**Background**

A design studio is presenting a concept for a compact, remote-controlled excavator. It runs on rubber tracks and has no cab. Its arm swings at the foot, and it carries a bucket and a dozer blade. Clients and exhibition visitors need a desk model that they can pick up, pose and leave standing. The model is unpowered: the radio control belongs to the full-size machine.

**Goals**

- Boom, stick, bucket and blade are posed by hand. The house turns, the arm swings on the house, and the tracks run round when the model is pushed.
- Every pose stays put, including the arm at full reach. Grip lost to wear can be restored without new pieces.
- The house turns a full circle. The arm swings at least 45° each way.
- The bucket turns through at least 100°, and its teeth reach the desk.
- The model stands free on a level desk in every pose.
- With the house held in one hand, the arm at its stops bears 5 N up or down at the bucket's teeth.
- It looks like a finished machine: smooth painted surfaces, no visible parting lines, and hoses and cylinders in the right places.

**Constraints**

- Volume: 25 a year.
- Undercarriage with blade: at most 175 mm long and 105 mm wide.
- Height with the arm raised for display: at most 260 mm.
- Mass: at most 400 g.
- Use: indoors, on desks and shelves, handled with the fingertips.
- It mates with no other product.
- The maker is a small display-model workshop that assembles by hand. Its shaping equipment takes pieces up to 130 × 80 × 165 mm and cannot be relied on for walls under 0.6 mm.

## Design

## What the hand and the arm's weight demand

Two loads size the arm.

- **Holding a pose.** The arm weighs about 48 g (0.47 N). At full reach its centre of mass lies about 108 mm from the boom's foot, which gives 51 N mm.
- **A push against a stop.** With the boom fully raised, the teeth can be about 150 mm ahead of the foot. The boom cylinder's lever is then only 9 mm, so its rod carries 5 × 150 / 9 = 83 N.

## Design decisions

**1. The cylinders hold the pose, not the pivots.**
Stiff pivots are the obvious choice. Friction faces of 2.5 mm mean radius on both sides of the foot would need 51 / (0.3 × 2.5 × 2) = 34 N of constant clamping, on plastic that creeps. The boom cylinder has a 17.6 mm lever at full reach, so 51 / 17.6 = 2.9 N along its rod is enough. The pivots run free, and each cylinder is a friction brake.

**2. An adjustable rubber ring makes the friction.**
A tight plain bore would loosen with wear and could not be reset. Instead, a steel rod slides through an O-ring squeezed by a fifth, and a screwed gland sets the grip.
- The boom has two rings, set to 6.5 N, about twice its need. Stick and blade are set to 3 N and the bucket to 2 N.
- Each ring has 0.45 mm of gland travel for tolerance and wear.

**3. Solid stops keep the load off the rubber.**
The rod's head meets the base pin when closed and a step in the barrel when open. The boom rod's 3 mm head bears round a 2.1 mm hole: 83 N / 3.6 mm² = 23 MPa on the step. The bucket's rod carries about 63 N, or 137 MPa on the 0.46 mm² of its M1 thread, which stainless steel bears.

**4. The arm's lengths and strokes come from the reach.**
The boom is 128.5 mm and the stick 82.5 mm, pin to pin.
- The boom's 23 mm stroke turns it 87°.
- The stick's 28 mm turns it 78°.
- The bucket's 18 mm works through two 11 mm tipping links and a bucket link, and turns the bucket 142°.

**5. The arm swings before the house turns.**
A push on the arm acts on both joints, with a lever 52 mm longer at the house, so their drags must differ.
- A coil spring draws the deck onto the pedestal: 1.38 N/mm × 5 mm = 7 N. The drag is estimated at 48 N mm.
- Under the deck's lower lug an O-ring of 1.5 mm cord sits in 1.25 mm of room and brakes the swing bracket, at an estimated 23 N mm. A push more than about 50 mm ahead of the king pin therefore swings the arm first; closer in, it can turn the house.
- The slew screw stops when its washer seats on the post, so the spring, not the screw's tightness, sets the drag. The washer also limits lift to 0.2 mm.

**6. Each track is one elastic belt.**
Separate links at the 6.1 mm pitch used here would mean 82 links and 82 pins a model. A silicone belt needs neither, and its own 2% stretch tensions it. Two rows of 41 guide lugs straddle the wheels. A stud between each pair meshes with every second gap of the 23-gap sprocket.

**7. There is no ballast.**
The mass limit leaves 90 g. Placed low in the frame, that adds 0.88 N × 45 mm = 40 N mm of righting moment. This is worth less than 0.2 N at teeth that reach more than 200 mm outside the tracks. The engine cover is hollow, and the counterweight is solid at the tail, where its mass balances the arm.

## Making 25 a year without tools for every shape

- **Resin printing** makes the frames, house, arm, blade, bucket, wheels and barrels. Moulding would need tools for 25 different pieces to make 25 sets. Printing also leaves no parting lines and needs no draft. It asks for hollows that are open and pin holes reamed in a jig. The boom is about 136 mm long, so it is printed upright.
- **Turned brass** makes the stuffing boxes, glands and rod eyes, because resin this thin will not hold a fine thread. Sprocket axles and the antenna base are brass too. Hose fittings and couplers are turned aluminium, left bright.
- **Stainless wire** makes the rods: 2 mm, and 1 mm for the bucket. They are cut, threaded, headed and slotted.
- **Moulded silicone** makes the tracks. The mould has the fitted oval, with slides for the tread, and the belt strips off its mandrel by stretching.
- **Laser-cut stainless sheet** makes the camera stirrups. A nylon bristle set to a gentle bend makes an antenna that does not prick.
- **Bought:** eighteen 2 mm dowel pins, six O-rings, an M3 × 20 screw with locking nut and washer, and 1 mm cord for ten dummy hoses. The slew spring is coiled to size.

Pins are pressed into 1.98 mm holes in one member and run in 2.03 mm holes in the other.

## Order of assembly

1. Sand layer steps and support marks off the printed pieces. Paint the pieces with their bores masked.
2. Build the cylinders. Glue the box to the barrel, fit ring and gland, and push the rod in from the base. Hold the rod by its slot while the eye is screwed on with thread lock. Set the gland against a spring balance.
3. Glue the rear cover to the centre frame. Pin on the push frame, glue on the blade and pin in its cylinder.
4. Fit wheels, idler pins and axles to the track frames, glue these to the cross beams, and stretch on the tracks.
5. Put the nut and swing O-ring into the deck and set it on the pedestal. Fit spring, washer and screw from below.
6. Slide on the swing bracket and press in the king pin.
7. Glue on engine cover, counterweight, grille, stirrups, pods and antenna.
8. Glue lamp, lens and ten hose fittings to the boom. Pin on boom, stick, links, bucket and their cylinders, and glue in the couplers and the other four fittings on the way.
9. Glue in the hoses. Their spare length slides in the bracket and lies between the stick's heel plates.

## Check against the brief

The drawing that follows does not yet include three changes required below: its swing O-ring still has no spring behind it, its boom and blade cylinders still have no hoses, and its thin walls are still under 0.6 mm.

| Target | Verdict |
|---|---|
| Undercarriage 175 × 105 mm | Met: under 160 mm long, 92 mm wide |
| Height 260 mm | Met: 230 mm as displayed, and about 252 mm with the stick raised to its stop |
| Mass 400 g | Met: 310 g |
| House full circle; swing 45° | Met: no slew stop; 70° each way |
| Bucket 100°, teeth to the desk | Met: 142°, and the teeth can go below desk level |
| Holds every pose | To be tested: 6.5 N set against 2.9 N needed at the boom |
| Grip can be restored | Met at the cylinders, with 0.45 mm of gland travel per ring, and at the house, where the spring follows wear. Missed at the swing: its O-ring has a fixed squeeze and must be renewed. Before release it must be backed by a spring that follows wear |
| Stands free in every pose | To be tested: centre of mass estimated 19 mm inside the tracks |
| 5 N at the teeth | To be tested: rods and steps work out, the slim eyes need a trial |
| Tracks run when pushed | To be tested |
| Smooth, no parting lines | Met on the printed pieces, which have no mould seams and are sanded before painting; to be tested on the tracks, where the mould's slides may leave lines in the tread |
| Hoses and cylinders in the right places | Met for the cylinders: boom, stick, bucket and blade each have theirs. Missed for the hoses: none runs to the boom and blade cylinders, whose hoses must be added before release |
| Piece size 130 × 80 × 165 mm | Met: the boom's 136 mm stands upright, and the deck, 88 × 84 × 33 mm, goes on edge |
| Walls of 0.6 mm | Missed in several places, among them the lamp's rim, the pods' lower edges beside their posts (about 0.5 mm), the rear cover's front edge, which feathers out against the pedestal, and the drilled ends of the turned hose fittings, couplers and antenna base (about 0.4 mm). Every such wall must be brought up to 0.6 mm before release |

Trade-offs I accept, with one point still open:

- At full reach about 0.2 N at the teeth tips the model sideways, so the house should be held while posing.
- Pivot play adds up to about 3 mm at the teeth.
- The links, the bucket's pivot, the bracket's nose and the blade cylinder's lugs have only 1.1 to 1.7 mm of resin round their pins (0.8 mm in the bosses), which must be pressed in with care. This point stays open: the press fit stretches the holes by up to 1.4%, and whether the resin bears that without cracking or creeping loose must be worked out from its data before release. If it does not, the bosses must be thicker or the holes reamed wider.
- The stick's 78° is less than a working machine would have.
- A whole hand forcing the arm against a stop would break it.

design.py (build123d, millimetres) builds the pieces and their assembly, and ends with product, the parts list, where each made piece names the folder of its shop programs. Its other words: bodies: what moves as one, the first standing still; joins: how the copies of a body hold; joints: a tree, each at 0 in the pose drawn; holds_by: the pair that keeps a setting, or hand, or load; stops: copies that meet at the end of a range; loops: pins that close a linkage; couples: gears, screws, belts and cables; rolls: how it runs on the floor; springs: their two ends; cables: drawn only; order: each copy with the way it comes from, and how far; show: about six seconds of the product at work; along: threaded on before the wire is fixed; digs: goes into the ground; yearly: how many are made in a year; spec: the ratings, loads, sizes and flows of such a product. Part 1 of 2:

FILE: design.py
"""Posable presentation model of a cabless compact excavator, printed in resin and painted."""
from functools import cache
from math import atan2, cos, degrees, pi, radians, sin

from build123d import *

CUT, KEEP = Mode.SUBTRACT, Mode.INTERSECT
BASE, SIDES = (Align.CENTER, Align.CENTER, Align.MIN), (-1, 1)

# Pivots: ISO 2338 m6 dowels in reamed holes, pressed into the outer member and free in the inner one; in the push frame it is the other way round
PIN, PIN_TIGHT, PIN_FREE, BOSS = 2, 1.98, 2.03, 3.6
SHORT_PIN, KNEE_PIN, FOOT_PIN, KING_PIN = 10, 12, 16, 18
PLAY, SEAM, BREAK = 0.2, 0.1, 0.2  # between moving faces; between glued faces; chamfer on turned edges
LUG_IN, LUG_OUT, LUG_BOSS = 3, 4.3, 5  # half widths of each pair of lugs
KNEE_HUB = 7  # the stick's hub round the knee pin, inside the boom's fork

# Undercarriage
WHEEL_X, WHEEL_R, WHEEL_W, TRACK_Y, TRACK_W = 46, 10, 4, 36, 18
BELT, TREAD, TREADS, GUIDE, STRETCH = 1.5, 1.3, 25, 2.2, 0.75  # drawn as moulded: the wheels, which stretch it by 2%, lie into it
AXLE_Z = WHEEL_R + BELT + TREAD
GUIDE_Y, GUIDES, SPROCKET_TEETH, TOOTH_GAP, ROOT_R, BOLTS, BOLT_CIRCLE = 3.3, 41, 23, 2.1, 9, 16, 6.7
STUD_D, STUD_W, STUD_LANE = 1.8, 1.6, 2.4  # a drive stud between each pair of guide lugs meshes with every second tooth gap
FRAME_W, FRAME_LOW, FRAME_HIGH, FRAME_FRONT, FRAME_BACK = 13, 6.4, 18.2, -49.5, 31.3
ROLLERS, CARRIERS, FRAME_SLOT = [(x, 8.3) for x in (-27.5, -1.5, 24.5)], [(x, 20.2) for x in (-31, -1.5)], (-33.3, 14.2)
AXLE_D, AXLE_L, AXLE_HEAD, AXLE_HEAD_H, AXLE_HOLE = 4, 7, 6, 1, 4.1  # the journal's length sets the sprocket's end float
AXLE_TIP, AXLE_TIP_L, AXLE_SEAT, AXLE_SEAT_L = 3.03, 5, 3, 7  # pressed into the sprocket up to its shoulder
HOUSING, IDLER_HOLE = WHEEL_W / 2 + AXLE_L - PLAY, 11
SLEW_X, PEDESTAL_R, BELLY_Z, STRAP_Z, SLEW_Z = 3, 24, 9, 29.3, 30.4
BEAMS, BEAM_W, BEAM_H, BEAM_END = (SLEW_X - 14, SLEW_X + 14), 9, 7, 34
PUSH_PIVOT, PUSH_IN, PUSH_OUT, PUSH_PIN_END = (-28, 14), 12, 16.5, 6.5
BLADE_BASE, BLADE_ROD, BLADE_BACK, BLADE_W, BLADE_EYE = (-27.5, 26), (-68.5, 15.5), -88, 92, (-90.6, 19.4)
TENON_L, TENON_Z, TENON_H = 2.5, 8.5, 5

# Slew: a spring round the deck's post draws the deck onto the pedestal with 7 N, and the washer under it limits the lift
POST_D, POST_BORE, PEDESTAL_TOP, LIFT, WASHER_D, WASHER_T = 6, 6.2, 4, 0.2, 12, 1
SPRING_D, SPRING_WIRE, SPRING_COILS, SPRING_FREE, SPRING_L, SPRING_SEAT = 9, 0.7, 3, 11, 6, 9.8
SCREW_D, SCREW_L, NUT_AF, NUT_HEX, NUT_H, WELL_Z = 3, 20, 5.5, 2.4, 4, 36  # ISO 7045 and ISO 10511 M3, run up only until the washer seats
POST_END, NUT_Z = SLEW_Z - PEDESTAL_TOP - SPRING_L, WELL_Z - NUT_HEX

# House: +X towards its tail
DECK_R, DECK_Z = 42, 52
DECK_CORE, DECK_WELL, RIM, HOLLOW = 32, 24, 1.5, 0.87  # the cover's inside is its outside scaled by HOLLOW
KING, SWING, KING_Z = 52, 70, 36  # king pin: radius of its circle, swing each way, lower end
KING_TOP = KING_Z + KING_PIN
TONGUES = ((38.5, 44.5, 4), (48.3, 51, 3.5))  # the deck's lugs: from, to, nose radius
SWING_RING, SWING_CORD, SWING_SEAT = 2.5, 1.5, 1.05  # an O-ring under the lower lug is squeezed by a sixth and brakes the swing
SWING_RING_Z = TONGUES[0][0] + SWING_SEAT - SWING_CORD / 2
WEIGHT_TILT, CHANNEL_Z, CHANNEL_W = 7, 86, 24
POD, POD_Z, ANTENNA_X = (19, 19), 88.7, 25
STIRRUP_W, STIRRUP_H, STIRRUP_T, STIRRUP_WEB = 3.6, 3.8, 1, 0.8  # webs that a laser cuts and that bear a knock
TANG_W, TANG_L = 2.4, 3
GRILLE_Z, GRILLE_T, LOUVRES, LOUVRE_Z, LOUVRE_PITCH = CHANNEL_Z + 0.3, 1.3, 6, 72.5, 2.2
MAST_H, MAST_TIP, MAST_FOOT, FLANGE_D, FLANGE_H = 5.7, 1.2, 1.9, 3, 0.7
MAST_PEG, MAST_PEG_L, MAST_BOSS = 2, 6, 5  # the peg is glued through the grille into a boss inside the cover
WHIP_D, WHIP_HOLE, WHIP_DEPTH = 0.4, 0.45, 2.5
WHIP_FOOT, WHIP_R, WHIP_BEND, WHIP_TIP = 3, 22, 33, 5

# Arm: pins as (x, z) in the member that carries them
FOOT, NOSE = (-8.5, 56), (-20, 42.5)  # bracket
KNEE, BOOM_ROD, STICK_BASE = (128.5, 0), (62, -19.5), (69.5, -45)  # boom
HEEL, BUCKET_BASE, WRIST, TIP = (17.5, 14), (-30, 12.5), (-82.5, 0), (-75, 1)  # stick
EAR, TIP_LINK = (5, 8), 11  # bucket; length of the tipping links
BOOM_W, FOOT_W, FORK_W, KNEE_BOSS, EARS_W = 10, 10.8, 11.6, 6.2, 14.4
BOOM_BELLY, BOOM_BACK = (55.5, -29.8, 44), (56, -46.7, 43)  # corner and radius of the bend
PIPE_RUNS = (((12.5, -14.2), (118.5, -10.5)), ((17, -17.6), (105, -18.4)))  # ends of the inner and outer pipes
BUCKET_W, TEETH = 30, 5
PIPE_CLAMPS = ((18.9, -18.9, 37), (31.4, -28.3, 37), (43.1, -35.4, 22), (83.6, -30.8, -30), (102.3, -19.9, -30), (116, -11.9, -30))
WEAR_STRIPS, BUCKET_EYE = ((9.1, 23.6, 58), (3.6, 27.9, 22), (-3.5, 28.5, -8)), (11.4, 22.6)
PIPE_IN, PIPE_OUT = 1.15, 3.7
SLACK = ((-11, 20.5), (-20, 12.3))  # the bucket hoses' spare length lies between the heel plates
DUCT, DUCT_L, DUCT_PITCH = Location((-2.9, 0, KING_TOP), (0, -125, 0)), 17, 1.2  # the foot hoses' spare length slides in it
BOOM_PORTS = ((120.3, -10.7, 17, PIPE_IN), (107, -18.5, 18, PIPE_OUT), (39.2, -35.8, -60, PIPE_IN),
              (15.1, -17.4, 158, PIPE_OUT), (10.5, -14.2, 159, PIPE_IN))  # x, z, angle, half spacing
BARREL_PORT, CLIP, CLIP_T = (3.5, -3.6, 180, PIPE_IN), (-26.2, 6, 7, 5.9), 1.5

# Hoses and their turned ends
HOSE, HOSE_HOLE, HOSE_DEPTH, FITTING_D, FITTING_L, SPIGOT_D, SPIGOT_L = 1, 1.05, 2, 1.8, 4.2, 1.2, 2
RING_D, RING_Z, RING_W, PORT_D, PORT_L = 1.4, 1, 0.5, 2.5, 3.4
COUPLER_D, COUPLER_L, COUPLER_NUT, COUPLER_NUT_L, COUPLER_TAIL = 3, 9.5, 2.5, 4, 5.5

# Cylinders hold no fluid. The rod goes in from the base, and its head stops on the base pin and on a step in the barrel. In the brass
# stuffing box an O-ring is squeezed by a fifth between seat and rod, and the screwed gland sets its grip
LARGE = dict(rod=2, pitch=0.4, head=3, head_h=1, slot=0.5, bore=3.2, ring=(1.8, 1), seat=3.6, thread=4, barrel=5.2, box=9, eye=5.6, eye_w=5.6)
SMALL = dict(rod=1, pitch=0.25, head=2.2, head_h=0.5, slot=0.4, bore=2.4, ring=(0.74, 1.02), seat=2.6, thread=3, barrel=4.4, box=8, eye=5, eye_w=2.6)
GLAND, GLAND_RIM, GLAND_SPIGOT, GLAND_NOSE, GLAND_RELIEF, GLAND_PITCH = 2, 0.15, 5, 1.2, 0.9, 0.5
RING_ROOM, TAKE_UP = 1.15, 0.45  # for each O-ring: its room before the gland is set, and the gland's travel
ROD_PLAY, ROD_END, ROD_THREAD = 0.1, 1.1, 2
GLAND_THREAD = GLAND_SPIGOT - GLAND_NOSE
BOX_THREAD = GLAND_THREAD + GLAND_PITCH  # the tap's lead lies beyond the closed gland's full thread

# The pose in which the model stands
SLEW, BOOM_ANGLE, STICK_ANGLE, TIP_ANGLE = 38, 105.4, -14.7, 27


def spot(place, point, y=0):
    return (place * Pos(point[0], y, point[1])).position


def aim(start, end):
    """A place at start whose X points at end, in the plane of the arm."""
    return Location(start, (0, -degrees(atan2(end.Z - start.Z, end.X - start.X)), 0))


def ports(*rows):
    """Left and right places whose Z points out of each hose port."""
    return [Location((x, s * y, z), (0, 90 - angle, 0)) for x, z, angle, y in rows for s in SIDES]


FLOOR = Location()
HOUSE = Location((SLEW_X, 0, 0), (0, 0, -SLEW))
BRACKET = Pos(spot(HOUSE, (-KING, 0)))
BOOM = Location(spot(BRACKET, FOOT), (0, -BOOM_ANGLE, 0))
STICK = Location(spot(BOOM, KNEE), (0, -STICK_ANGLE, 0))
BUCKET = Pos(spot(STICK, WRIST))
TIPPER = Location(spot(STICK, TIP), (0, -TIP_ANGLE, 0))
SHARED = spot(TIPPER, (TIP_LINK, 0))
BUCKET_LINK = (spot(BUCKET, EAR) - SHARED).length
SCOOP = Plane(Pos(0, -32, 69) * Rot(0, 0, 6) * Rot(76, 0, 0))
LAMP = Pos(76.5, -BOOM_W / 2, -27.5) * Rot(0, 30, 0)
LENS = Pos(0, -2.4, 0) * Rot(30, 0, 0) * Pos(0, 0, 1.2)


def ram(base, end, size, length, closes, opens, rings=1):
    """A cylinder between two pins: its barrel's length, and its travel each way from the pose."""
    span = (end - base).length
    return dict(size, base=base, end=end, at=aim(base, end), way=(end - base).normalized(), span=span, length=length, range=[-closes, opens],
                step=PIN / 2 + size["head_h"] + closes + opens, floor=length - GLAND - GLAND_SPIGOT - rings * RING_ROOM,
                mouth=length - GLAND - rings * TAKE_UP, rod_length=span - closes - PIN / 2 - ROD_END, slot_depth=size["head_h"] / 2)


# The glands are set so that the boom's rod slides at 6.5 N, the stick's and the blade's at 3 N and the bucket's at 2 N
RAMS = {"Boom": ram(spot(BRACKET, NOSE), spot(BOOM, BOOM_ROD), LARGE, 51.5, 23, 0, rings=2),
        "Stick": ram(spot(BOOM, STICK_BASE), spot(STICK, HEEL), LARGE, 42.5, 6, 22),
        "Bucket": ram(spot(STICK, BUCKET_BASE), SHARED, SMALL, 31, 0, 18),
        "Blade": ram(spot(FLOOR, BLADE_BASE), spot(FLOOR, BLADE_ROD), LARGE, 32, 4, 1)}


def outline(*corners, plane=Plane.XZ):
    """A sketch through corners (x, z) or (x, z, radius)."""
    with BuildSketch(plane) as sketch:
        Polygon(*[c[:2] for c in corners], align=None)
        for x, z, radius in (c for c in corners if len(c) == 3):
            fillet(sketch.vertices().sort_by_distance((x, z, 0))[0], radius)
    return sketch.sketch


def disc(d, *points):
    with BuildSketch(Plane.XZ) as sketch:
        with Locations(*points):
            Circle(d / 2)
    return sketch.sketch


def across(sketch, width, mode=Mode.ADD):
    extrude(sketch, width / 2, both=True, mode=mode)


def both_sides(sketch, inner, outer, mode=Mode.ADD):
    for s in SIDES:
        extrude(sketch.moved(Pos(0, s * inner, 0)), outer - inner, dir=(0, s, 0), mode=mode)


def lugs(sketch, *pins):
    """A pair of lugs with bosses, reamed in line."""
    both_sides(sketch, LUG_IN, LUG_OUT)
    both_sides(disc(BOSS, *pins), LUG_OUT, LUG_BOSS)
    across(disc(PIN_TIGHT, *pins), 2 * LUG_BOSS, CUT)


def along(d, x0, x1, z=0, mode=Mode.ADD):
    with Locations(((x0 + x1) / 2, 0, z)):
        Cylinder(d / 2, x1 - x0, rotation=(0, 90, 0), mode=mode)


def upright(d, z0, z1, x=0, y=0, mode=Mode.ADD):
    with Locations((x, y, z0)):
        Cylinder(d / 2, z1 - z0, align=BASE, mode=mode)


def port_blocks(*rows):
    with Locations(*[p * Pos(0, 0, -PORT_L) for p in ports(*rows)]):
        Cylinder(PORT_D / 2, PORT_L, align=BASE)
    with Locations(*[p * Pos(0, 0, -SPIGOT_L - PLAY) for p in ports(*rows)]):
        Cylinder((SPIGOT_D + SEAM) / 2, SPIGOT_L + PLAY, align=BASE, mode=CUT)


def pipe(points, radius, d=0.9):
    with BuildPart() as part:
        with BuildLine() as path:
            FilletPolyline(*points, radius=radius)
        with BuildSketch(Plane(path.wire() @ 0, z_dir=path.wire() % 0)):
            Circle(d / 2)
        sweep()
    return part.part


# ---------------------------------------------------------------- undercarriage
def make_centre_frame():
    x, z = PUSH_PIVOT
    with BuildPart() as part:
        upright(2 * PEDESTAL_R, BELLY_Z, SLEW_Z, SLEW_X)
        with Locations(*[(beam, 0, AXLE_Z) for beam in BEAMS]):
            Box(BEAM_W, 2 * BEAM_END, BEAM_H)
        across(outline((20, STRAP_Z), (42, STRAP_Z), (42, SLEW_Z), (20, SLEW_Z)), 14)  # top plate
        across(outline((x - 3, z - 3, 2.5), (-15, BELLY_Z + 1), (-15, z + 5), (x - 3, z + 3, 2.5)), 2 * (PUSH_IN - PLAY))
        both_sides(disc(PIN_TIGHT, PUSH_PIVOT), PUSH_PIN_END - 1, PUSH_IN, CUT)
        lugs(outline((-19, 29.5), (-30.3, 28.7, 2.5), (-30.3, 24.5, 2.5), (-22, 19.5), (-19, 19.5)), BLADE_BASE)
        upright(2 * PEDESTAL_R - 7, BELLY_Z, SLEW_Z - PEDESTAL_TOP, SLEW_X, mode=CUT)  # open below
        upright(WASHER_D + 2, POST_END + LIFT, SLEW_Z, SLEW_X)  # the spring's cup
        upright(SPRING_SEAT, POST_END, POST_END + SPRING_L, SLEW_X, mode=CUT)
        upright(POST_BORE, BELLY_Z, SLEW_Z, SLEW_X, mode=CUT)
    return part.part


def make_rear_cover():
    rows = ((11, 24.5, 59, 19), (15, 23.5, 62, 21), (20.5, 23.5, 62, 21), (23.3, 23.5, 60.5, 21), (25.3, 24, 57.5, 20.5), (27.6, 26.5, 51.5, 18),
            (STRAP_Z, 29, 45, 14))  # height, front, back, half width
    with BuildPart() as part:
        for wall, levels, mode in ((0, rows, Mode.ADD), (2, rows[:-1], CUT)):
            for z, front, back, half in levels:
                with BuildSketch(Plane.XY.offset(z)):
                    add(outline((front + wall, wall - half, 3), (back - 1.5 * wall, wall - half, 8), (back - 1.5 * wall, half - wall, 8),
                                (front + wall, half - wall, 3), plane=Plane.XY))
            loft(ruled=True, mode=mode)
        upright(2 * PEDESTAL_R, BELLY_Z, SLEW_Z, SLEW_X, mode=CUT)
    return part.part


def make_left_track_frame():
    """Its outer face is towards -Y."""
    half, lane = FRAME_W / 2, WHEEL_W / 2 + PLAY
    with BuildPart() as part:
        across(outline((FRAME_FRONT, FRAME_HIGH, 1.5), (FRAME_FRONT, 10.3, 1), (-40.5, FRAME_LOW, 2), (FRAME_BACK, FRAME_LOW),
                       (FRAME_BACK, FRAME_HIGH)), FRAME_W)
        extrude(outline((-half, FRAME_HIGH), (half, FRAME_HIGH), (2.2, 20.3), (-2.2, 20.3), plane=Plane.YZ.offset(FRAME_BACK)), 65.3, dir=(-1, 0, 0))
        with Locations((FRAME_BACK + 0.65, 0, 14.1)):  # end flange
            Box(1.3, FRAME_W + 1, 12.6)
        for places, tread, flange in ((ROLLERS, 10.6, 7.2), (CARRIERS, 4.6, 3)):  # dummy rollers
            both_sides(disc(tread, *places), STUD_LANE / 2, WHEEL_W / 2)
            both_sides(disc(flange, *places), half - 1.8, half - 0.5)
        across(disc(2 * (WHEEL_R + STRETCH + 2 * PLAY), (-WHEEL_X, AXLE_Z)), 2 * lane, CUT)  # idler fork
        with BuildSketch(Plane.XZ.offset(half)):
            with Locations(FRAME_SLOT):
                SlotOverall(9, 2.2)
            with Locations(*ROLLERS):
                RectangleRounded(1.4, 1.9, 0.5)
        extrude(amount=-1, mode=CUT)
        both_sides(disc(1, *ROLLERS, *CARRIERS), half - 1.8, half - 0.2)  # axle ends
        with BuildSketch(Plane.XZ.offset(-lane)):  # travel motor housing
            with Locations((WHEEL_X, AXLE_Z)):
                Circle(6.5)
                Rectangle(14, 9, align=(Align.MAX, Align.CENTER))
                Circle(AXLE_HOLE / 2, mode=CUT)
        extrude(amount=lane - HOUSING)
        extrude(disc(PIN_TIGHT, (-WHEEL_X, AXLE_Z)).moved(Pos(0, half, 0)), IDLER_HOLE, dir=(0, -1, 0), mode=CUT)
        with Locations(*[(x, TRACK_Y - BEAM_END, AXLE_Z) for x in BEAMS]):
            Box(BEAM_W + 2 * SEAM, half, BEAM_H + 2 * SEAM, align=(Align.CENTER, Align.MIN, Align.CENTER), mode=CUT)
    return part.part


def make_right_track_frame():
    return make_left_track_frame().mirror(Plane.XZ)


def make_sprocket():
    with BuildPart() as part:
        with BuildSketch():
            Circle(WHEEL_R + STRETCH)
            with PolarLocations(WHEEL_R + STRETCH, SPROCKET_TEETH):
                Ellipse(WHEEL_R + STRETCH - ROOT_R, TOOTH_GAP / 2, mode=CUT)
        extrude(amount=WHEEL_W / 2, both=True)
        with BuildSketch(Plane.XY.offset(WHEEL_W / 2)):
            Circle(8.3)
            Circle(7.9, mode=CUT)
            with PolarLocations(BOLT_CIRCLE, BOLTS):
                Circle(0.45)
        extrude(amount=-0.5, mode=CUT)
        upright(10.6, 0, 8)
        chamfer(part.edges().sort_by(Axis.Z)[-1], 0.9)
        upright(AXLE_SEAT, -WHEEL_W / 2, AXLE_SEAT_L - WHEEL_W / 2, mode=CUT)
    return part.part


def make_idler():
    with BuildPart() as part:
        Cylinder(WHEEL_R + STRETCH, WHEEL_W)
        chamfer(part.edges().filter_by(GeomType.CIRCLE), BREAK)
        Cylinder(WHEEL_R + STRETCH, STUD_LANE, mode=CUT)  # groove for the drive studs
        Cylinder(ROOT_R, STUD_LANE)
        Hole(PIN_FREE / 2)
    return part.part


def make_axle():
    with BuildPart() as part:
        upright(AXLE_TIP, 0, AXLE_TIP_L)
        chamfer(part.edges().sort_by(Axis.Z)[-1], BREAK)
        upright(AXLE_D, -AXLE_L, 0)
        upright(AXLE_HEAD, -AXLE_L - AXLE_HEAD_H, -AXLE_L)
    return part.part


def round_track(radius, count):
    """Evenly spaced places on the track's oval, the first at its tail; Z points outward."""
    with BuildSketch() as oval:
        SlotCenterToCenter(2 * WHEEL_X, 2 * radius)
    path = oval.wire()
    steps = [(k / count - pi * radius / 2 / path.length) % 1 for k in range(count)]
    return [Plane(path @ t, x_dir=path % t, z_dir=Vector(0, 0, 1).cross(path % t)).location for t in steps]


def make_track():
    """A loop about Z, with staggered tread outside, and drive studs between two rows of guide lugs inside.
    Its mould has the fitted oval, not a round: soft silicone, 35 Shore A, keeps it from creeping back."""
    edge = TRACK_W / 2
    with BuildSketch() as back:
        SlotCenterToCenter(2 * WHEEL_X, 2 * (WHEEL_R + BELT))
    seats, pitches = round_track(WHEEL_R + BELT, 2 * TREADS), round_track(WHEEL_R + BELT / 2, GUIDES)
    with BuildPart() as part:
        for s, row in ((1, seats[::2]), (-1, seats[1::2])):
            lug = outline((0.4, s * edge), (2.6, s * edge), (3.6, s * 5.5), (3, s * 3), (1.5, -s * 0.4), (-3.6, -s * 0.4), (-3.4, s * 5),
                          plane=Plane.XY.offset(-1))
            with Locations(*row):
                add(extrude(lug, 3, dir=(0, 0, 1), mode=Mode.PRIVATE))
        with BuildPart(mode=KEEP) as crown:
            with BuildSketch():
                SlotCenterToCenter(2 * WHEEL_X, 2 * AXLE_Z)
            extrude(amount=edge, both=True)
            chamfer(crown.edges().filter_by(Axis.Z, reverse=True), 0.7)
        with BuildSketch():
            add(back.sketch)
            SlotCenterToCenter(2 * WHEEL_X, 2 * WHEEL_R, mode=CUT)
        extrude(amount=edge, both=True)
        guide = outline((-2.3, 0), (2.3, 0), (1.8, -BELT / 2 - GUIDE), (-1.8, -BELT / 2 - GUIDE))
        with Locations(*[place * Pos(0, s * GUIDE_Y, 0) for place in pitches for s in SIDES]):
            add(extrude(guide, 1, both=True, mode=Mode.PRIVATE))
        with Locations(*[place * Pos(0, 0, -BELT / 2) for place in pitches]):
            Cylinder(STUD_D / 2, STUD_W, rotation=(90, 0, 0))
    return part.part


def tenons(gap, mode=Mode.ADD):
    with Locations(*[(BLADE_BACK, s * (PUSH_IN + PUSH_OUT) / 2, TENON_Z) for s in SIDES]):
        Box(TENON_L + gap, PUSH_OUT - PUSH_IN + 2 * gap, TENON_H + 2 * gap, align=(Align.MAX, Align.CENTER, Align.CENTER), mode=mode)

def make_push_frame():
    x, z = PUSH_PIVOT
    with BuildPart() as part:
        both_sides(outline((BLADE_BACK, 4), (-82.5, 5.8), (x + 3.3, z - 3.1, 3), (x + 3.3, z + 3.6, 3), (BLADE_BACK, 11.8)), PUSH_IN, PUSH_OUT)
        both_sides(outline((BLADE_BACK, 4), (-82.5, 5.6), (-76.5, 6.1), (-76.5, 13.1), (BLADE_BACK, 12)), PUSH_IN - 0.3, PUSH_OUT + 0.3)  # cuffs
        for s in SIDES:  # gussets on both sides of each arm
            extrude(outline((BLADE_BACK, s * (PUSH_IN - 4)), (-79.3, s * (PUSH_IN - 1)), (-79.3, s * (PUSH_OUT + 1)),
                            (BLADE_BACK, s * (PUSH_OUT + 4)), plane=Plane.XY.offset(5.9)), 5.6, dir=(0, 0, 1))
        tenons(0)
        across(outline((-75, 7.2), (-62, 8.3), (-62, 12.6), (-75, 12.4)), 2 * PUSH_IN)
        lugs(outline((-74.5, 12), (-72, 16.4, 3), (-67.3, 18.7, 2.4), (-63.5, 12)), BLADE_ROD)
        across(disc(PIN_FREE, PUSH_PIVOT), 2 * PUSH_OUT, CUT)
    return part.part


def make_blade():
    half = BLADE_W / 2
    with BuildPart() as part:
        across(outline((-95.8, 0), (-94.8, 0), (-90.2, 0.9), (BLADE_BACK, 2.6), (BLADE_BACK, 17.5), (-94.2, 17.5), (-95.2, 16.5),
                       (-91.9, 8.7, 17), (-95.8, 0.5)), BLADE_W)
        both_sides(outline((-90.2, 0.9), (-86.3, 3.4), (-87.6, 19.8, 0.8), (-91.4, 22, 1.5), (-94.4, 17.3), (-90.2, 15)), half - 1.4, half)
        with BuildSketch(Plane.XZ):  # lifting eyes
            with Locations(BLADE_EYE):
                SlotOverall(2.2, 1.3, rotation=-30)
        extrude(amount=half, both=True, mode=CUT)
        tenons(SEAM, CUT)
    return part.part


# ---------------------------------------------------------------- house
def drum(x, y, *profile):
    """A barrel-shaped body about an upright axis, through points (radius, z)."""
    with BuildPart() as part:
        with BuildSketch(Plane.XZ):
            with BuildLine():
                Spline(*profile)
                Polyline(profile[-1], (0, profile[-1][1]), (0, profile[0][1]), profile[0])
            make_face()
        revolve(axis=Axis.Z)
    return part.part.moved(Location((x, y, 0), (0, 0, 180 if x < 0 else 0)))


def tail(grow=0):
    return drum(grow - 6, 0, (44.5, DECK_Z), (44.3, 62), (43, 70), (40.5, 78.5), (35.3, 90))


@cache
def hood():
    """The engine cover's outer body: tail, two flanks and a roof that falls to the front."""
    flank = ((79, DECK_Z), (77.6, 66), (74.2, 78), (68.5, 90))
    with BuildPart() as part:
        add(tail())
        for y in (-45, 45):
            add(drum(1, y, *flank), mode=KEEP)
        add(drum(70, 0, (102.5, DECK_Z), (101.4, 59.5), (94.8, 70), (82.5, 79.3), (72, 84.4), (61, 87.3), (48, 88.6), (28, 88.9)), mode=KEEP)
        roof = part.faces().sort_by_distance((0, 0, 100))[0]
        fillet([e for e in roof.edges() if e.center().Z > DECK_Z + 1], 2.2)
    return part.part


def tail_side():
    """All that lies behind the seam between deck and counterweight."""
    return outline((24.3, 30), (22.8, 36), (23.8, 37.5), (20.7, 49), (17, DECK_Z + 0.5), (22.2, 63), (24, 66), (50, 66), (50, 30))


def grille_seat(gap):
    with BuildPart() as part:
        extrude(outline((-6.8 - gap, 69.3 - gap, 4), (6.8 + gap, 69.3 - gap, 4), (11.7 + gap, CHANNEL_Z + 1), (-11.7 - gap, CHANNEL_Z + 1),
                        plane=Plane.YZ), 45, dir=(1, 0, 0))
        across(outline((22, GRILLE_Z - GRILLE_T), (28, GRILLE_Z - GRILLE_T), (34.5, 67), (45, 67), (45, 90), (22, 90)), 30, KEEP)
    return part.part


def make_deck():
    with BuildPart() as part:
        revolve(outline((0, SLEW_Z), (23, SLEW_Z), (23, 33), (36, 33.3), (41, 35.5, 1), (DECK_R, 38.5, 4), (DECK_R, 48, 4), (41.3, 50.5, 1),
                        (38.5, DECK_Z, 2), (0, DECK_Z)), Axis.Z)
        with BuildPart(mode=CUT):  # room for the counterweight
            across(tail_side(), 90)
            upright(2 * DECK_CORE, SLEW_Z, 66, mode=CUT)
        with BuildPart(mode=CUT):  # sunken band in the bumper
            revolve(outline((DECK_R - 0.8, 40.8), (DECK_R + 0.4, 39.2), (DECK_R + 0.4, 47), (DECK_R - 0.8, 45.4)), Axis.Z)
            for x, width in ((25, 79.2), (-25, 31)):
                with Locations((x, 0, 43)):
                    Box(50, width, 10, mode=CUT)
        for z0, z1, r in TONGUES:
            with BuildSketch(Plane.XY.offset(z0)):
                SlotCenterPoint((-KING + 8, 0), (-KING, 0), 2 * r)
            extrude(amount=z1 - z0)
        upright(PIN_FREE, KING_Z, DECK_Z, -KING, mode=CUT)
        upright(SWING_RING + 2 * SWING_CORD, KING_Z, TONGUES[0][0] + SWING_SEAT, -KING, mode=CUT)
        with BuildPart():  # rim that locates the engine cover
            add(hood().scale(HOLLOW - 0.005, about=(0, 0, DECK_Z)))
            upright(2 * DECK_CORE - 1, DECK_Z - 1, DECK_Z + RIM, mode=KEEP)
        upright(2 * DECK_WELL, WELL_Z, DECK_Z + RIM, mode=CUT)
        with BuildSketch(Plane.XY.offset(WELL_Z)):  # nut pocket
            RegularPolygon(NUT_AF / 2 + SEAM, 6, major_radius=False)
        extrude(amount=-NUT_HEX, mode=CUT)
        upright(POST_D, POST_END, SLEW_Z)
        upright(SCREW_D + PLAY, POST_END, WELL_Z, mode=CUT)
    return part.part


def make_counterweight():
    tilt = Pos(0, 0, 49) * Rot(0, -WEIGHT_TILT, 0) * Pos(0, 0, -49)
    with BuildPart() as part:
        add(revolve(outline((0, 31.9), (38.8, 31.9, 3), (41.9, 39, 12), (43.2, 53.5), (44.2, 54.6, 1), (44.1, 57.6, 1.5), (40.5, 59.3, 3),
                            (0, 59.3)), Axis.Z, mode=Mode.PRIVATE).moved(tilt))
        with BuildPart(mode=Mode.PRIVATE) as band:  # sunken band round the tail
            revolve(outline((41.7, 45.3), (43, 43.6), (43.7, 52.4), (42.2, 50.8)), Axis.Z)
            extrude(outline((23, -37.2), (50, -37.2), (50, 37.2), (23, 37.2), (31, 26.2), (31, -26.2), plane=Plane.XY), 60, both=True, mode=KEEP)
        add(band.part.moved(tilt), mode=CUT)
        across(tail_side(), 90, KEEP)
        upright(2 * (DECK_CORE + SEAM), SLEW_Z, DECK_Z, mode=CUT)
        add(hood().moved(Pos(SEAM, 0, 0)), mode=CUT)
    return part.part


def make_engine_cover():
    with BuildPart() as part:
        add(hood())
        with BuildPart(mode=Mode.PRIVATE) as scoop:
            for plane, g in ((SCOOP.offset(-3), -2.2), (SCOOP.offset(2), 3.3)):
                add(outline((-14, -10.5 - g), (9 + g, -10.5 - g, 1.5), (14.7 + g, -1, 18), (13.5 + g, 11.3 + g, 1.5), (-1, 10 + g, 25),
                            (-14, 4 + g), plane=plane))
            loft()
            add(hood().rotate(Axis((-10, -33, 0), (0, 0, 1)), 4.5), mode=CUT)
        add([scoop.part, scoop.part.mirror(Plane.XZ)], mode=CUT)
        extrude(outline((-CHANNEL_W / 2, CHANNEL_Z), (CHANNEL_W / 2, CHANNEL_Z), (CHANNEL_W / 2 + 2, 90), (-CHANNEL_W / 2 - 2, 90),
                        plane=Plane.YZ), 40, both=True, mode=CUT)
        add(grille_seat(SEAM), mode=CUT)
        with Locations(*[(POD[0], s * POD[1], POD_Z) for s in SIDES]):
            Cone(3.4, 2, 1.4, align=(Align.CENTER, Align.CENTER, Align.MAX))
            Box(STIRRUP_T + 2 * SEAM, TANG_W + 2 * SEAM, 2 * (TANG_L + 2 * PLAY), mode=CUT)
        add(hood().scale(HOLLOW, about=(0, 0, DECK_Z)), mode=CUT)  # hollow
        upright(MAST_BOSS, GRILLE_Z - MAST_PEG_L - 1, GRILLE_Z - GRILLE_T, ANTENNA_X)
        upright(MAST_PEG + 2 * SEAM, GRILLE_Z - MAST_PEG_L - PLAY, GRILLE_Z, ANTENNA_X, mode=CUT)
    return part.part


def make_grille():
    with BuildPart() as part:
        add(tail(0.3))
        with Locations((0, 0, GRILLE_Z)):
            Box(100, 100, 10, align=BASE, mode=CUT)
        fillet(part.edges().sort_by(Axis.Z)[-1], 1.5)
        add(grille_seat(0), mode=KEEP)
        with BuildPart(mode=CUT):  # louvres
            with BuildSketch(Plane.YZ):
                for k in range(LOUVRES):
                    with Locations((0, LOUVRE_Z + LOUVRE_PITCH * k)):
                        SlotOverall(12.5 + 1.2 * k, 1.1)
            extrude(amount=45)
            add(tail(-0.5), mode=CUT)
        upright(MAST_PEG + SEAM, GRILLE_Z - GRILLE_T, GRILLE_Z, ANTENNA_X, mode=CUT)
    return part.part


def make_antenna_base():
    with BuildPart() as part:
        upright(FLANGE_D, 0, FLANGE_H)
        with Locations((0, 0, FLANGE_H)):
            Cone(MAST_FOOT / 2, MAST_TIP / 2, MAST_H - FLANGE_H, align=BASE)
        upright(MAST_PEG, -MAST_PEG_L, 0)
        upright(WHIP_HOLE, MAST_H - WHIP_DEPTH, MAST_H, mode=CUT)
    return part.part


def make_pod():
    with BuildPart() as part:
        for x, wide, high in ((-4.3, 1, 0.7), (-3.7, 2, 1.45), (-2.3, 2.9, 2.1), (-0.3, 3.2, 2.25), (1.9, 3, 1.9)):
            with BuildSketch(Plane((x, 0, 3.3), x_dir=(0, 1, 0), z_dir=(1, 0, 0))):
                Ellipse(wide, high)
        loft()
        across(outline((-1, 0), (2.5, 0), (2.5, 3), (1.4, 2.8), (1.2, 1.9), (-1, 1.8)), 8, CUT)  # under the visor
        Box(STIRRUP_T + 2 * SEAM, STIRRUP_W + 2 * SEAM, STIRRUP_H, align=BASE, mode=CUT)
    return part.part


def make_stirrup():
    """Flat: its head goes into the pod and its tang into the engine cover."""
    with BuildPart() as part:
        with BuildSketch():
            RectangleRounded(STIRRUP_W, STIRRUP_H, 0.4, align=(Align.CENTER, Align.MIN))
            Rectangle(TANG_W, TANG_L, align=(Align.CENTER, Align.MAX))
            with Locations((0, STIRRUP_WEB)):
                RectangleRounded(STIRRUP_W - 2 * STIRRUP_WEB, 1.1, 0.3, align=(Align.CENTER, Align.MIN), mode=CUT)
        extrude(amount=STIRRUP_T / 2, both=True)
    return part.part


def make_antenna():
    """Nylon bristle, set warm to its curve: it gives way to a hand and doesn't prick."""
    with BuildPart() as part:
        with BuildLine(Plane.XZ):
            foot = Line((0, 0), (0, WHIP_FOOT))
            bow = JernArc(foot @ 1, foot % 1, WHIP_R, -WHIP_BEND)
            Line(bow @ 1, bow @ 1 + (bow % 1) * WHIP_TIP)
        with BuildSketch():
            Circle(WHIP_D / 2)
        sweep()
    return part.part


# ---------------------------------------------------------------- arm
def make_bracket():
    ear, room = EARS_W / 2, FOOT_W / 2 + PLAY
    with BuildPart() as part:
        across(outline((-23.4, 42, 2.3), (-12.2, 34, 1), (-4.8, 34, 1), (-3, KING_Z), (-1.5, KING_Z), (-1.5, KING_TOP), (-2.6, KING_TOP),
                       (-3.2, 57.4, 2.5), (-9.6, 59.5, 3)), EARS_W)
        extrude(outline((-LUG_OUT, 30), (LUG_OUT, 30), (LUG_OUT, 47.3), (ear, 50), (ear, 62), (-ear, 62), (-ear, 50), (-LUG_OUT, 47.3),
                        plane=Plane.YZ), 30, both=True, mode=KEEP)
        upright(7, KING_Z, KING_TOP)
        with BuildPart() as stops:  # swing stops
            with Locations((-4.5, 0, 41.5)):
                Box(15, 18, 5.8)
            fillet(stops.edges(), 0.6)
        for (z0, z1, r), extra, above in zip(TONGUES, (0, 5), (0, PLAY)):  # room for the deck's lugs; it rests on the lower one
            with BuildSketch(Plane.XY.offset(z0 - PLAY)):
                Circle(r + PLAY)
                for angle in (-SWING - extra, -SWING / 3, SWING / 3, SWING + extra):
                    Rectangle(14, 2 * r, rotation=angle, align=(Align.MIN, Align.CENTER))
            extrude(amount=z1 - z0 + PLAY + above, mode=CUT)
        across(outline((-25, 51.5), (-4, 51.5), (-4, KING_TOP), (0, KING_TOP), (0, 62), (-25, 62)), 2 * room, CUT)
        across(outline((-25, 39.5), (-16.5, 39.5), (-14, 52), (-25, 52)), 2 * LUG_IN, CUT)
        both_sides(disc(BOSS, NOSE), LUG_OUT, LUG_BOSS)
        both_sides(disc(BOSS + 0.6, FOOT), ear, FOOT_PIN / 2)
        across(disc(PIN_TIGHT, NOSE, FOOT), 20, CUT)
        upright(PIN_TIGHT, KING_Z, KING_TOP, mode=CUT)
        with BuildSketch(Plane(DUCT).offset(-2)):
            RectangleRounded(HOSE + 0.5, 3 * DUCT_PITCH + HOSE + 0.5, HOSE / 2)
        extrude(amount=DUCT_L + 2, mode=CUT)
    return part.part


def make_boom():
    half, back = BOOM_W / 2, BOOM_BACK
    with BuildPart() as part:
        across(outline((-3, 5.5, 2.6), BOOM_BELLY, (120.3, 0), (120.3, -9.3), back, (-3.2, -2.2, 3)), BOOM_W)
        chamfer(part.edges().filter_by(Axis.Y, reverse=True), 0.35)
        both_sides(outline((-3.2, 5.9, 2.7), (13.2, -4), (12.7, -4.8), (2.8, -0.8, 1.2), (2.8, -5.4, 1.2), (11.8, -11.6), (10.6, -12.8),
                           (-3.4, -2.3, 3.1)), half - 0.5, FOOT_W / 2)  # foot doublers
        both_sides(outline((107.8, -5.5), (108.4, -6.9), (116.5, -4.4, 1.5), (116.5, -9.3, 2), (110.9, -13.3), (111.4, -14.6),
                           (134, -1.7, 3.2), (131, 5.1, 3.2)), LUG_OUT + PLAY, FORK_W / 2)
        both_sides(disc(4.8, KNEE), FORK_W / 2, KNEE_BOSS)
        lugs(outline((83.2, -18), (82.4, -16.4), (60.9, -16.4, 3), (51.5, -24.2), (60, -30)), BOOM_ROD)
        lugs(outline((81.2, -32), (71.3, -48.1, 3), (54, -48, 19), (44, -35.5), (60, -32)), STICK_BASE)
        for y, (start, end) in zip((PIPE_IN, PIPE_OUT), PIPE_RUNS):
            for s in SIDES:
                add(pipe([(x, s * y, z) for x, z in (start, (back[0], back[1] - 0.25), end)], back[2]))
        for x, z, angle in PIPE_CLAMPS:
            with Locations(Location((x, 0, z), (0, angle, 0))):
                Box(1.1, BOOM_W - 1.2, 1.9)
        port_blocks(*BOOM_PORTS)
        across(disc(PIN_FREE, (0, 0)), FORK_W, CUT)
        across(disc(PIN_TIGHT, KNEE), EARS_W, CUT)
        with Locations(LAMP):
            Box(3 + 2 * SEAM, 4.4, 1.4 + 2 * SEAM, mode=CUT)
    return part.part


def make_lamp():
    with BuildPart() as part:
        with BuildSketch(Plane(LENS)):
            Ellipse(4.3, 2.3)
        with BuildSketch(Plane(LENS).offset(-3)):
            Ellipse(3.6, 1.9)
        loft()
        with Locations((0, -0.8, -0.3)):
            Box(4.5, 1.6, 2.2)
        split(bisect_by=Plane.XZ)
        Box(3, 4, 1.4)
        with BuildSketch(Plane(LENS)):
            Ellipse(3.7, 1.7)
        extrude(amount=-0.5, mode=CUT)
    return part.part


def make_lens():
    with BuildPart() as part:
        with BuildSketch(Plane.XY.offset(-0.5)):
            Ellipse(3.6, 1.6)
        extrude(amount=1)
        fillet(part.edges().sort_by(Axis.Z)[-1], 0.4)
    return part.part


def make_stick():
    with BuildPart() as part:
        across(outline((-85.2, -2.5, 2.3), (2.5, -2.5, 2), (4.5, 5), (-8, 12), (-85.2, 2.9, 2.2)), 2 * LUG_IN)
        with BuildSketch(Plane.XZ, mode=Mode.PRIVATE) as heel:
            add(outline((-31.5, 4.3), (-33.5, 14.3, 2.5), (-21, 20.7, 3), (-2, 23, 55), (21.7, 15.9, 2.7), (19.8, 11.7, 2.7), (1.6, -3, 3),
                        (-13.5, -3, 4), plane=Plane.XY))
            add(outline((-8.6, 12.4), (-6.2, 17.3, 0.6), (3, 17, 20), (13.8, 13.2, 1.5), (3.6, 6.6, 4), plane=Plane.XY), mode=CUT)
        lugs(heel.sketch, HEEL, BUCKET_BASE)
        across(disc(KNEE_HUB, (0, 0)), 2 * LUG_OUT)
        with BuildSketch(*ports(CLIP)):  # coupler clips
            RectangleRounded(6, 4, 0.8)
            Circle(FITTING_D / 2 + SEAM / 4, mode=CUT)  # drilled out after printing
        extrude(amount=CLIP_T)
        across(disc(PIN_FREE, (0, 0), WRIST, TIP), 2 * LUG_OUT, CUT)
    return part.part


def bowed(length, bow):
    with BuildSketch(Plane.XZ) as sketch:
        with BuildLine(mode=Mode.PRIVATE) as path:
            ThreePointArc((0, 0), (length / 2, bow), (length, 0))
        SlotArc(path.wire(), 4.2)
    return sketch.sketch


def make_tipping_link():
    ends = (0, 0), (TIP_LINK, 0)
    with BuildPart() as part:
        extrude(bowed(TIP_LINK, -3).moved(Pos(0, LUG_IN + PLAY, 0)), 1.3, dir=(0, 1, 0))
        extrude(disc(BOSS, *ends).moved(Pos(0, LUG_BOSS, 0)), 1, dir=(0, -1, 0))
        across(disc(PIN_TIGHT, *ends), 2 * LUG_BOSS, CUT)
    return part.part


def make_bucket_link():
    with BuildPart() as part:
        across(bowed(BUCKET_LINK, -0.9), 2 * LUG_IN)
        Box(SMALL["eye"] + 2 * PLAY, SMALL["eye_w"] + 2 * PLAY, 10, mode=CUT)
        across(disc(PIN_FREE, (0, 0), (BUCKET_LINK, 0)), 2 * LUG_IN, CUT)
    return part.part


def make_bucket():
    half = BUCKET_W / 2
    mouth = (-20.3, 19), (-2.1, 6.8, 2), (1.2, 6.3, 0.8)
    with BuildPart() as part:
        across(outline(*mouth, (4.2, 13.2, 3), (11.2, 15.6, 3.6), (10, 28.2, 8.6), (-6.5, 29.6, 16), (-20.7, 19.6)), BUCKET_W - 1)
        fillet([e for e in part.edges().filter_by(Axis.Y, reverse=True) if e.center().Z > 13.5], 0.4)
        both_sides(outline(*mouth, (4, 12.7), (-3.4, 14.9, 3), (-16, 22.6)), half - 0.6, half)  # side cutters
        for x, z, angle in WEAR_STRIPS:
            with Locations(Location((x, 0, z), (0, angle, 0))):
                Box(2, BUCKET_W - 5, 1.2)
        across(outline((-22.5, 17.8), (-3, 4), (-0.4, 5.5), (3.3, 14.1, 4), (10, 16.4, 2.6), (9, 27.1, 7.4), (-6.2, 28.4, 15),
                       (-19.3, 19.2)), BUCKET_W - 3, CUT)
        tooth = outline((-28.8, 18), (-25, 18), (-19.6, 18.6), (-14.5, 23), (-15.7, 24.9, 0.6), (-27.7, 19.2), (-28.8, 18.6))
        with GridLocations(0, (BUCKET_W - 3.2) / (TEETH - 1), 1, TEETH):
            add(extrude(tooth, 1.3, both=True, mode=Mode.PRIVATE))
        both_sides(outline((-2.6, 7.6), (-2.6, -3.4, 2.5), (2.5, -2.4, 3), (11.4, 8, 20), (10.5, 19), (9.2, 15.4), (3.8, 13.6), (0.6, 7.2)),
                   LUG_IN + PLAY, LUG_OUT + PLAY)
        both_sides(disc(BOSS, (0, 0), EAR), LUG_OUT, LUG_BOSS)
        across(outline((10.1, 19.5), (14.6, 22.6, 1.5), (8.2, 25.4), (9.6, 22.6)), 1.6)  # lifting eye
        across(disc(1.2, BUCKET_EYE), 1.6, CUT)
        across(disc(PIN_TIGHT, (0, 0), EAR), 2 * LUG_BOSS, CUT)
    return part.part


# ---------------------------------------------------------------- cylinders: X runs from the base pin to the rod's pin
def make_barrel(name):
    r = RAMS[name]
    mouth, shoulder, top = r["mouth"], r["mouth"] - r["box"], -r["barrel"] / 2
    with BuildPart() as part:
        across(disc(r["barrel"] + PLAY, (0, 0)), 2 * (LUG_IN - PLAY))
        along(r["barrel"], 0, mouth)
        if name == "Blade":  # guard
            extrude(outline((-3.6, 2), (-3.6, -4, 1), (3.6, -4, 1), (3.6, 2), plane=Plane.YZ.offset(4)), r["length"] - 4, dir=(1, 0, 0))
            along(r["barrel"] + 0.7, mouth, r["length"], mode=CUT)
        else:  # feed pipe; its front end is glued along the stuffing box
            along(1.1, 10, mouth - 0.5, top - 0.2)
            with Locations((mouth - 0.8, 0, top - 0.2)):
                Box(1.6, 1.8, 1.5)
        if name in ("Stick", "Bucket"):
            add(pipe([(11, 0, top - 0.1), (8.3, 0, BARREL_PORT[1]), (5.8, 0, BARREL_PORT[1])], 2, 0.8))
            with Locations((5, 0, top - 0.6)):
                Box(2, 2.8, 2.4)
            port_blocks(BARREL_PORT)
        along(r["barrel"] + SEAM, shoulder, mouth, mode=CUT)  # room for the stuffing box, and the nose that it is glued on
        along(r["seat"] - SEAM, shoulder, r["floor"])
        along(r["bore"], -r["barrel"], r["step"], mode=CUT)
        along(r["rod"] + ROD_PLAY, r["step"], r["floor"], mode=CUT)
        across(disc(PIN_FREE, (0, 0)), 2 * LUG_IN, CUT)
    return part.part


def make_stuffing_box(size):
    """The barrel's front end, flush with it: of brass, as so thin a wall of resin bears no thread."""
    with BuildPart() as part:
        upright(size["barrel"], -size["box"], 0)
        Hole(size["seat"] / 2)
        upright(size["thread"], -BOX_THREAD, 0, mode=CUT)
    return part.part

def make_gland(size):
    """Its nose points along Z, at the O-ring."""
    with BuildPart() as part:
        upright(size["barrel"] + 2 * GLAND_RIM, -GLAND, 0)
        upright(size["seat"] - 3 * ROD_PLAY, 0, GLAND_SPIGOT)
        upright(size["thread"], GLAND_RELIEF, GLAND_THREAD)
        Hole((size["rod"] + ROD_PLAY) / 2)
    return part.part


def make_rod(name):
    """A screwdriver holds it by the slot in its head, through the barrel's open base, while the eye is screwed on."""
    r = RAMS[name]
    with BuildPart() as part:
        along(r["rod"], -r["rod_length"], 0)
        along(r["head"], -r["rod_length"], r["head_h"] - r["rod_length"])
        with Locations((-r["rod_length"], 0, 0)):
            Box(2 * r["slot_depth"], r["slot"], r["head"], mode=CUT)
    return part.part


def make_eye(size):
    """A brass ring about Z, tapped through its wall for the rod. With a pin in its bore it is screwed on until the rod's tip meets that,
    turned back until the pin is free, and fixed with low-strength thread lock."""
    with BuildPart() as part:
        Cylinder(size["eye"] / 2, size["eye_w"])
        along(size["rod"], -size["eye"], 0, mode=CUT)
        Hole(PIN_FREE / 2)
    return part.part


# ---------------------------------------------------------------- hose ends and bought pieces
def neck(z):
    """The groove between nut and ferrule."""
    upright(FITTING_D, z, z + RING_W, mode=CUT)
    upright(RING_D, z, z + RING_W)


def make_fitting():
    with BuildPart() as part:
        upright(FITTING_D, 0, FITTING_L)
        neck(RING_Z)
        upright(SPIGOT_D, -SPIGOT_L, 0)
        upright(HOSE_HOLE, FITTING_L - HOSE_DEPTH, FITTING_L, mode=CUT)
    return part.part


def make_coupler():
    with BuildPart() as part:
        upright(FITTING_D, 0, COUPLER_TAIL)
        neck(CLIP_T + RING_Z)
        upright(COUPLER_NUT, -COUPLER_NUT_L, 0)
        upright(COUPLER_D, -COUPLER_L, -COUPLER_NUT_L)
        upright(HOSE_HOLE, COUPLER_TAIL - HOSE_DEPTH, COUPLER_TAIL, mode=CUT)
    return part.part


def make_pin(length):
    with BuildPart() as part:
        upright(PIN, 0, length)
        chamfer(part.edges().filter_by(GeomType.CIRCLE), BREAK)
    return part.part


def make_o_ring(bore, cord):
    with BuildPart() as part:
        Torus((bore + cord) / 2, cord / 2)
    return part.part


def make_slew_spring():
    """The room that the coil fills as fitted."""
    with BuildPart() as part:
        upright(SPRING_D, 0, SPRING_L)
        Hole(SPRING_D / 2 - SPRING_WIRE)
    return part.part


def make_washer():
    with BuildPart() as part:
        upright(WASHER_D, 0, WASHER_T)
        Hole((SCREW_D + PLAY) / 2)
    return part.part


def make_screw():
    with BuildPart() as part:
        upright(5.6, 0, 2.4)
        fillet(part.edges().sort_by(Axis.Z)[-1], 1.2)
        upright(SCREW_D, -SCREW_L, 0)
    return part.part


def make_nut():
    with BuildPart() as part:
        with BuildSketch():
            RegularPolygon(NUT_AF / 2, 6, major_radius=False)
        extrude(amount=NUT_HEX)
        upright(5, NUT_HEX, NUT_H)
        Hole(SCREW_D / 2)
    return part.part


def pinned(centre, length=SHORT_PIN):
    return Location(centre + Vector(0, length / 2, 0), (90, 0, 0))


def on_ram(name, x):
    return RAMS[name]["at"] * Pos(x, 0, 0)


def in_mouth(name, depth=0):
    """A place so far under the gland's head, whose Z points into the barrel."""
    return on_ram(name, RAMS[name]["length"] - GLAND - depth) * Rot(0, -90, 0)


LARGE_RAMS, RING_AT = ("Boom", "Stick", "Blade"), GLAND_SPIGOT + RING_ROOM / 2
PINS = [RAMS[n][k] for n in LARGE_RAMS for k in ("base", "end")] + [RAMS["Bucket"]["base"], SHARED, spot(STICK, TIP)] \
    + [spot(FLOOR, PUSH_PIVOT, s * (PUSH_PIN_END + 5)) for s in SIDES] + [Vector(-WHEEL_X, s * (TRACK_Y - FRAME_W / 2 + 5), AXLE_Z) for s in SIDES]
FITTINGS = [BOOM * p for p in ports(*BOOM_PORTS)] + [RAMS[n]["at"] * p for n in ("Stick", "Bucket") for p in ports(BARREL_PORT)]

if __name__ == "__main__":
    track, sprocket, idler, axle = make_track(), make_sprocket(), make_idler(), make_axle()
    pod, stirrup, link, fitting, coupler = make_pod(), make_stirrup(), make_tipping_link(), make_fitting(), make_coupler()
    box, gland, ring, eye, pin = make_stuffing_box(LARGE), make_gland(LARGE), make_o_ring(*LARGE["ring"]), make_eye(LARGE), make_pin(SHORT_PIN)
    assembly = Compound(children=[
        make_centre_frame(),  # Centre frame-1
        make_rear_cover(),  # Rear cover-1
        Pos(0, -TRACK_Y, 0) * make_left_track_frame(),  # Left track frame-1
        Pos(0, TRACK_Y, 0) * make_right_track_frame(),  # Right track frame-1
        *[Location((0, s * TRACK_Y, AXLE_Z), (90, 0, 0)) * track for s in SIDES],  # Track
        *[Location((WHEEL_X, s * TRACK_Y, AXLE_Z), (-90 * s, 0, 0)) * sprocket for s in SIDES],  # Sprocket
        *[Location((WHEEL_X, s * (TRACK_Y - WHEEL_W / 2), AXLE_Z), (-90 * s, 0, 0)) * axle for s in SIDES],  # Axle
        *[Location((-WHEEL_X, s * TRACK_Y, AXLE_Z), (90, 0, 0)) * idler for s in SIDES],  # Idler
        make_push_frame(),  # Push frame-1
        make_blade(),  # Blade-1
        HOUSE * make_deck(),  # Deck-1
        HOUSE * make_counterweight(),  # Counterweight-1
        HOUSE * make_engine_cover(),  # Engine cover-1
        HOUSE * make_grille(),  # Grille-1
        *[HOUSE * Pos(POD[0], s * POD[1], POD_Z) * pod for s in SIDES],  # Pod
        *[HOUSE * Pos(POD[0], s * POD[1], POD_Z) * Plane.YZ.location * stirrup for s in SIDES],  # Stirrup
        HOUSE * Pos(ANTENNA_X, 0, GRILLE_Z) * make_antenna_base(),  # Antenna base-1
        HOUSE * Pos(ANTENNA_X, 0, GRILLE_Z + MAST_H - WHIP_DEPTH) * make_antenna(),  # Antenna-1
        Pos(SLEW_X, 0, POST_END) * make_slew_spring(),  # Slew spring-1
        Pos(SLEW_X, 0, POST_END - WASHER_T) * make_washer(),  # Slew washer-1
        Location((SLEW_X, 0, POST_END - WASHER_T), (180, 0, 0)) * make_screw(),  # Slew screw-1
        HOUSE * Pos(0, 0, NUT_Z) * make_nut(),  # Slew nut-1
        BRACKET * make_bracket(),  # Bracket-1
        BOOM * make_boom(),  # Boom-1
        BOOM * LAMP * make_lamp(),  # Lamp-1
        BOOM * LAMP * LENS * make_lens(),  # Lens-1
        STICK * make_stick(),  # Stick-1
        BUCKET * make_bucket(),  # Bucket-1
        *[TIPPER * place * link for place in (Location((TIP_LINK, 0, 0), (0, 0, 180)), Location())],  # Tipping link
        aim(SHARED, spot(BUCKET, EAR)) * make_bucket_link(),  # Bucket link-1
        on_ram("Boom", 0) * make_barrel("Boom"),  # Boom barrel-1
        on_ram("Stick", 0) * make_barrel("Stick"),  # Stick barrel-1
        on_ram("Bucket", 0) * make_barrel("Bucket"),  # Bucket barrel-1
        on_ram("Blade", 0) * make_barrel("Blade"),  # Blade barrel-1
        on_ram("Boom", RAMS["Boom"]["span"] - ROD_END) * make_rod("Boom"),  # Boom rod-1
        on_ram("Stick", RAMS["Stick"]["span"] - ROD_END) * make_rod("Stick"),  # Stick rod-1
        on_ram("Bucket", RAMS["Bucket"]["span"] - ROD_END) * make_rod("Bucket"),  # Bucket rod-1
        on_ram("Blade", RAMS["Blade"]["span"] - ROD_END) * make_rod("Blade"),  # Blade rod-1
        *[on_ram(n, RAMS[n]["mouth"]) * Rot(0, 90, 0) * box for n in LARGE_RAMS],  # Stuffing box
        *[in_mouth(n) * gland for n in LARGE_RAMS],  # Gland
        *[in_mouth(n, RING_AT + k * RING_ROOM) * ring for n, k in (("Boom", 0), ("Stick", 0), ("Blade", 0), ("Boom", 1))],  # Rod O-ring
        BRACKET * Pos(0, 0, SWING_RING_Z) * make_o_ring(SWING_RING, SWING_CORD),  # Swing O-ring-1
        *[on_ram(n, RAMS[n]["span"]) * Rot(90, 0, 0) * eye for n in LARGE_RAMS],  # Eye
        in_mouth("Bucket", TAKE_UP) * Rot(180, 0, 0) * make_stuffing_box(SMALL),  # Small stuffing box-1
        in_mouth("Bucket") * make_gland(SMALL),  # Small gland-1
        in_mouth("Bucket", RING_AT) * make_o_ring(*SMALL["ring"]),  # Small O-ring-1
        on_ram("Bucket", RAMS["Bucket"]["span"]) * Rot(90, 0, 0) * make_eye(SMALL),  # Small eye-1
        *[pinned(centre) * pin for centre in PINS],  # Pin
        *[pinned(spot(BUCKET, p)) * pin for p in ((0, 0), EAR)],  # Bucket pin
        pinned(spot(BOOM, KNEE), KNEE_PIN) * make_pin(KNEE_PIN),  # Knee pin-1
        pinned(spot(BRACKET, FOOT), FOOT_PIN) * make_pin(FOOT_PIN),  # Foot pin-1
        BRACKET * Pos(0, 0, KING_Z) * make_pin(KING_PIN),  # King pin-1
        *[place * fitting for place in FITTINGS],  # Fitting
        *[STICK * place * coupler for place in ports(CLIP)],  # Coupler
    ])

BLACK, GREY, BLUE = "#1d1e21 paint", "#3b3e46 paint", "#4a9bd0 paint"
PRINTED = {BLACK: ["Centre frame", "Bracket", "Boom", "Lamp", "Stick", "Tipping link", "Bucket link", "Pod", "Boom barrel", "Stick barrel",
                   "Bucket barrel", "Blade barrel"],
           GREY: ["Left track frame", "Right track frame", "Sprocket", "Idler", "Push frame", "Deck", "Grille"],
           BLUE: ["Engine cover", "Rear cover"], "#f1f2f4 paint": ["Counterweight", "Lens"], "#d5d8dc paint": ["Blade", "Bucket"]}
MADE = [*[(n, "resin", finish) for finish, names in PRINTED.items() for n in names],  # lamp, lens and pods are dummies; nothing lights
        *[(f"{n} rod", "stainless steel 304", "stainless steel") for n in RAMS],
        *[(n, "brass C360", BLACK) for n in ("Stuffing box", "Small stuffing box", "Gland", "Small gland", "Eye", "Small eye", "Antenna base")],
        *[(n, "aluminium 6061-T6", "aluminium") for n in ("Fitting", "Coupler")],
        ("Track", "silicone", "black rubber"), ("Axle", "brass C360", "brass"), ("Slew spring", "spring steel", "steel"),
        ("Stirrup", "stainless steel 304", BLACK), ("Antenna", "PA6", "grey plastic")]
DOWELS = {"Pin": SHORT_PIN, "Knee pin": KNEE_PIN, "Foot pin": FOOT_PIN, "King pin": KING_PIN}
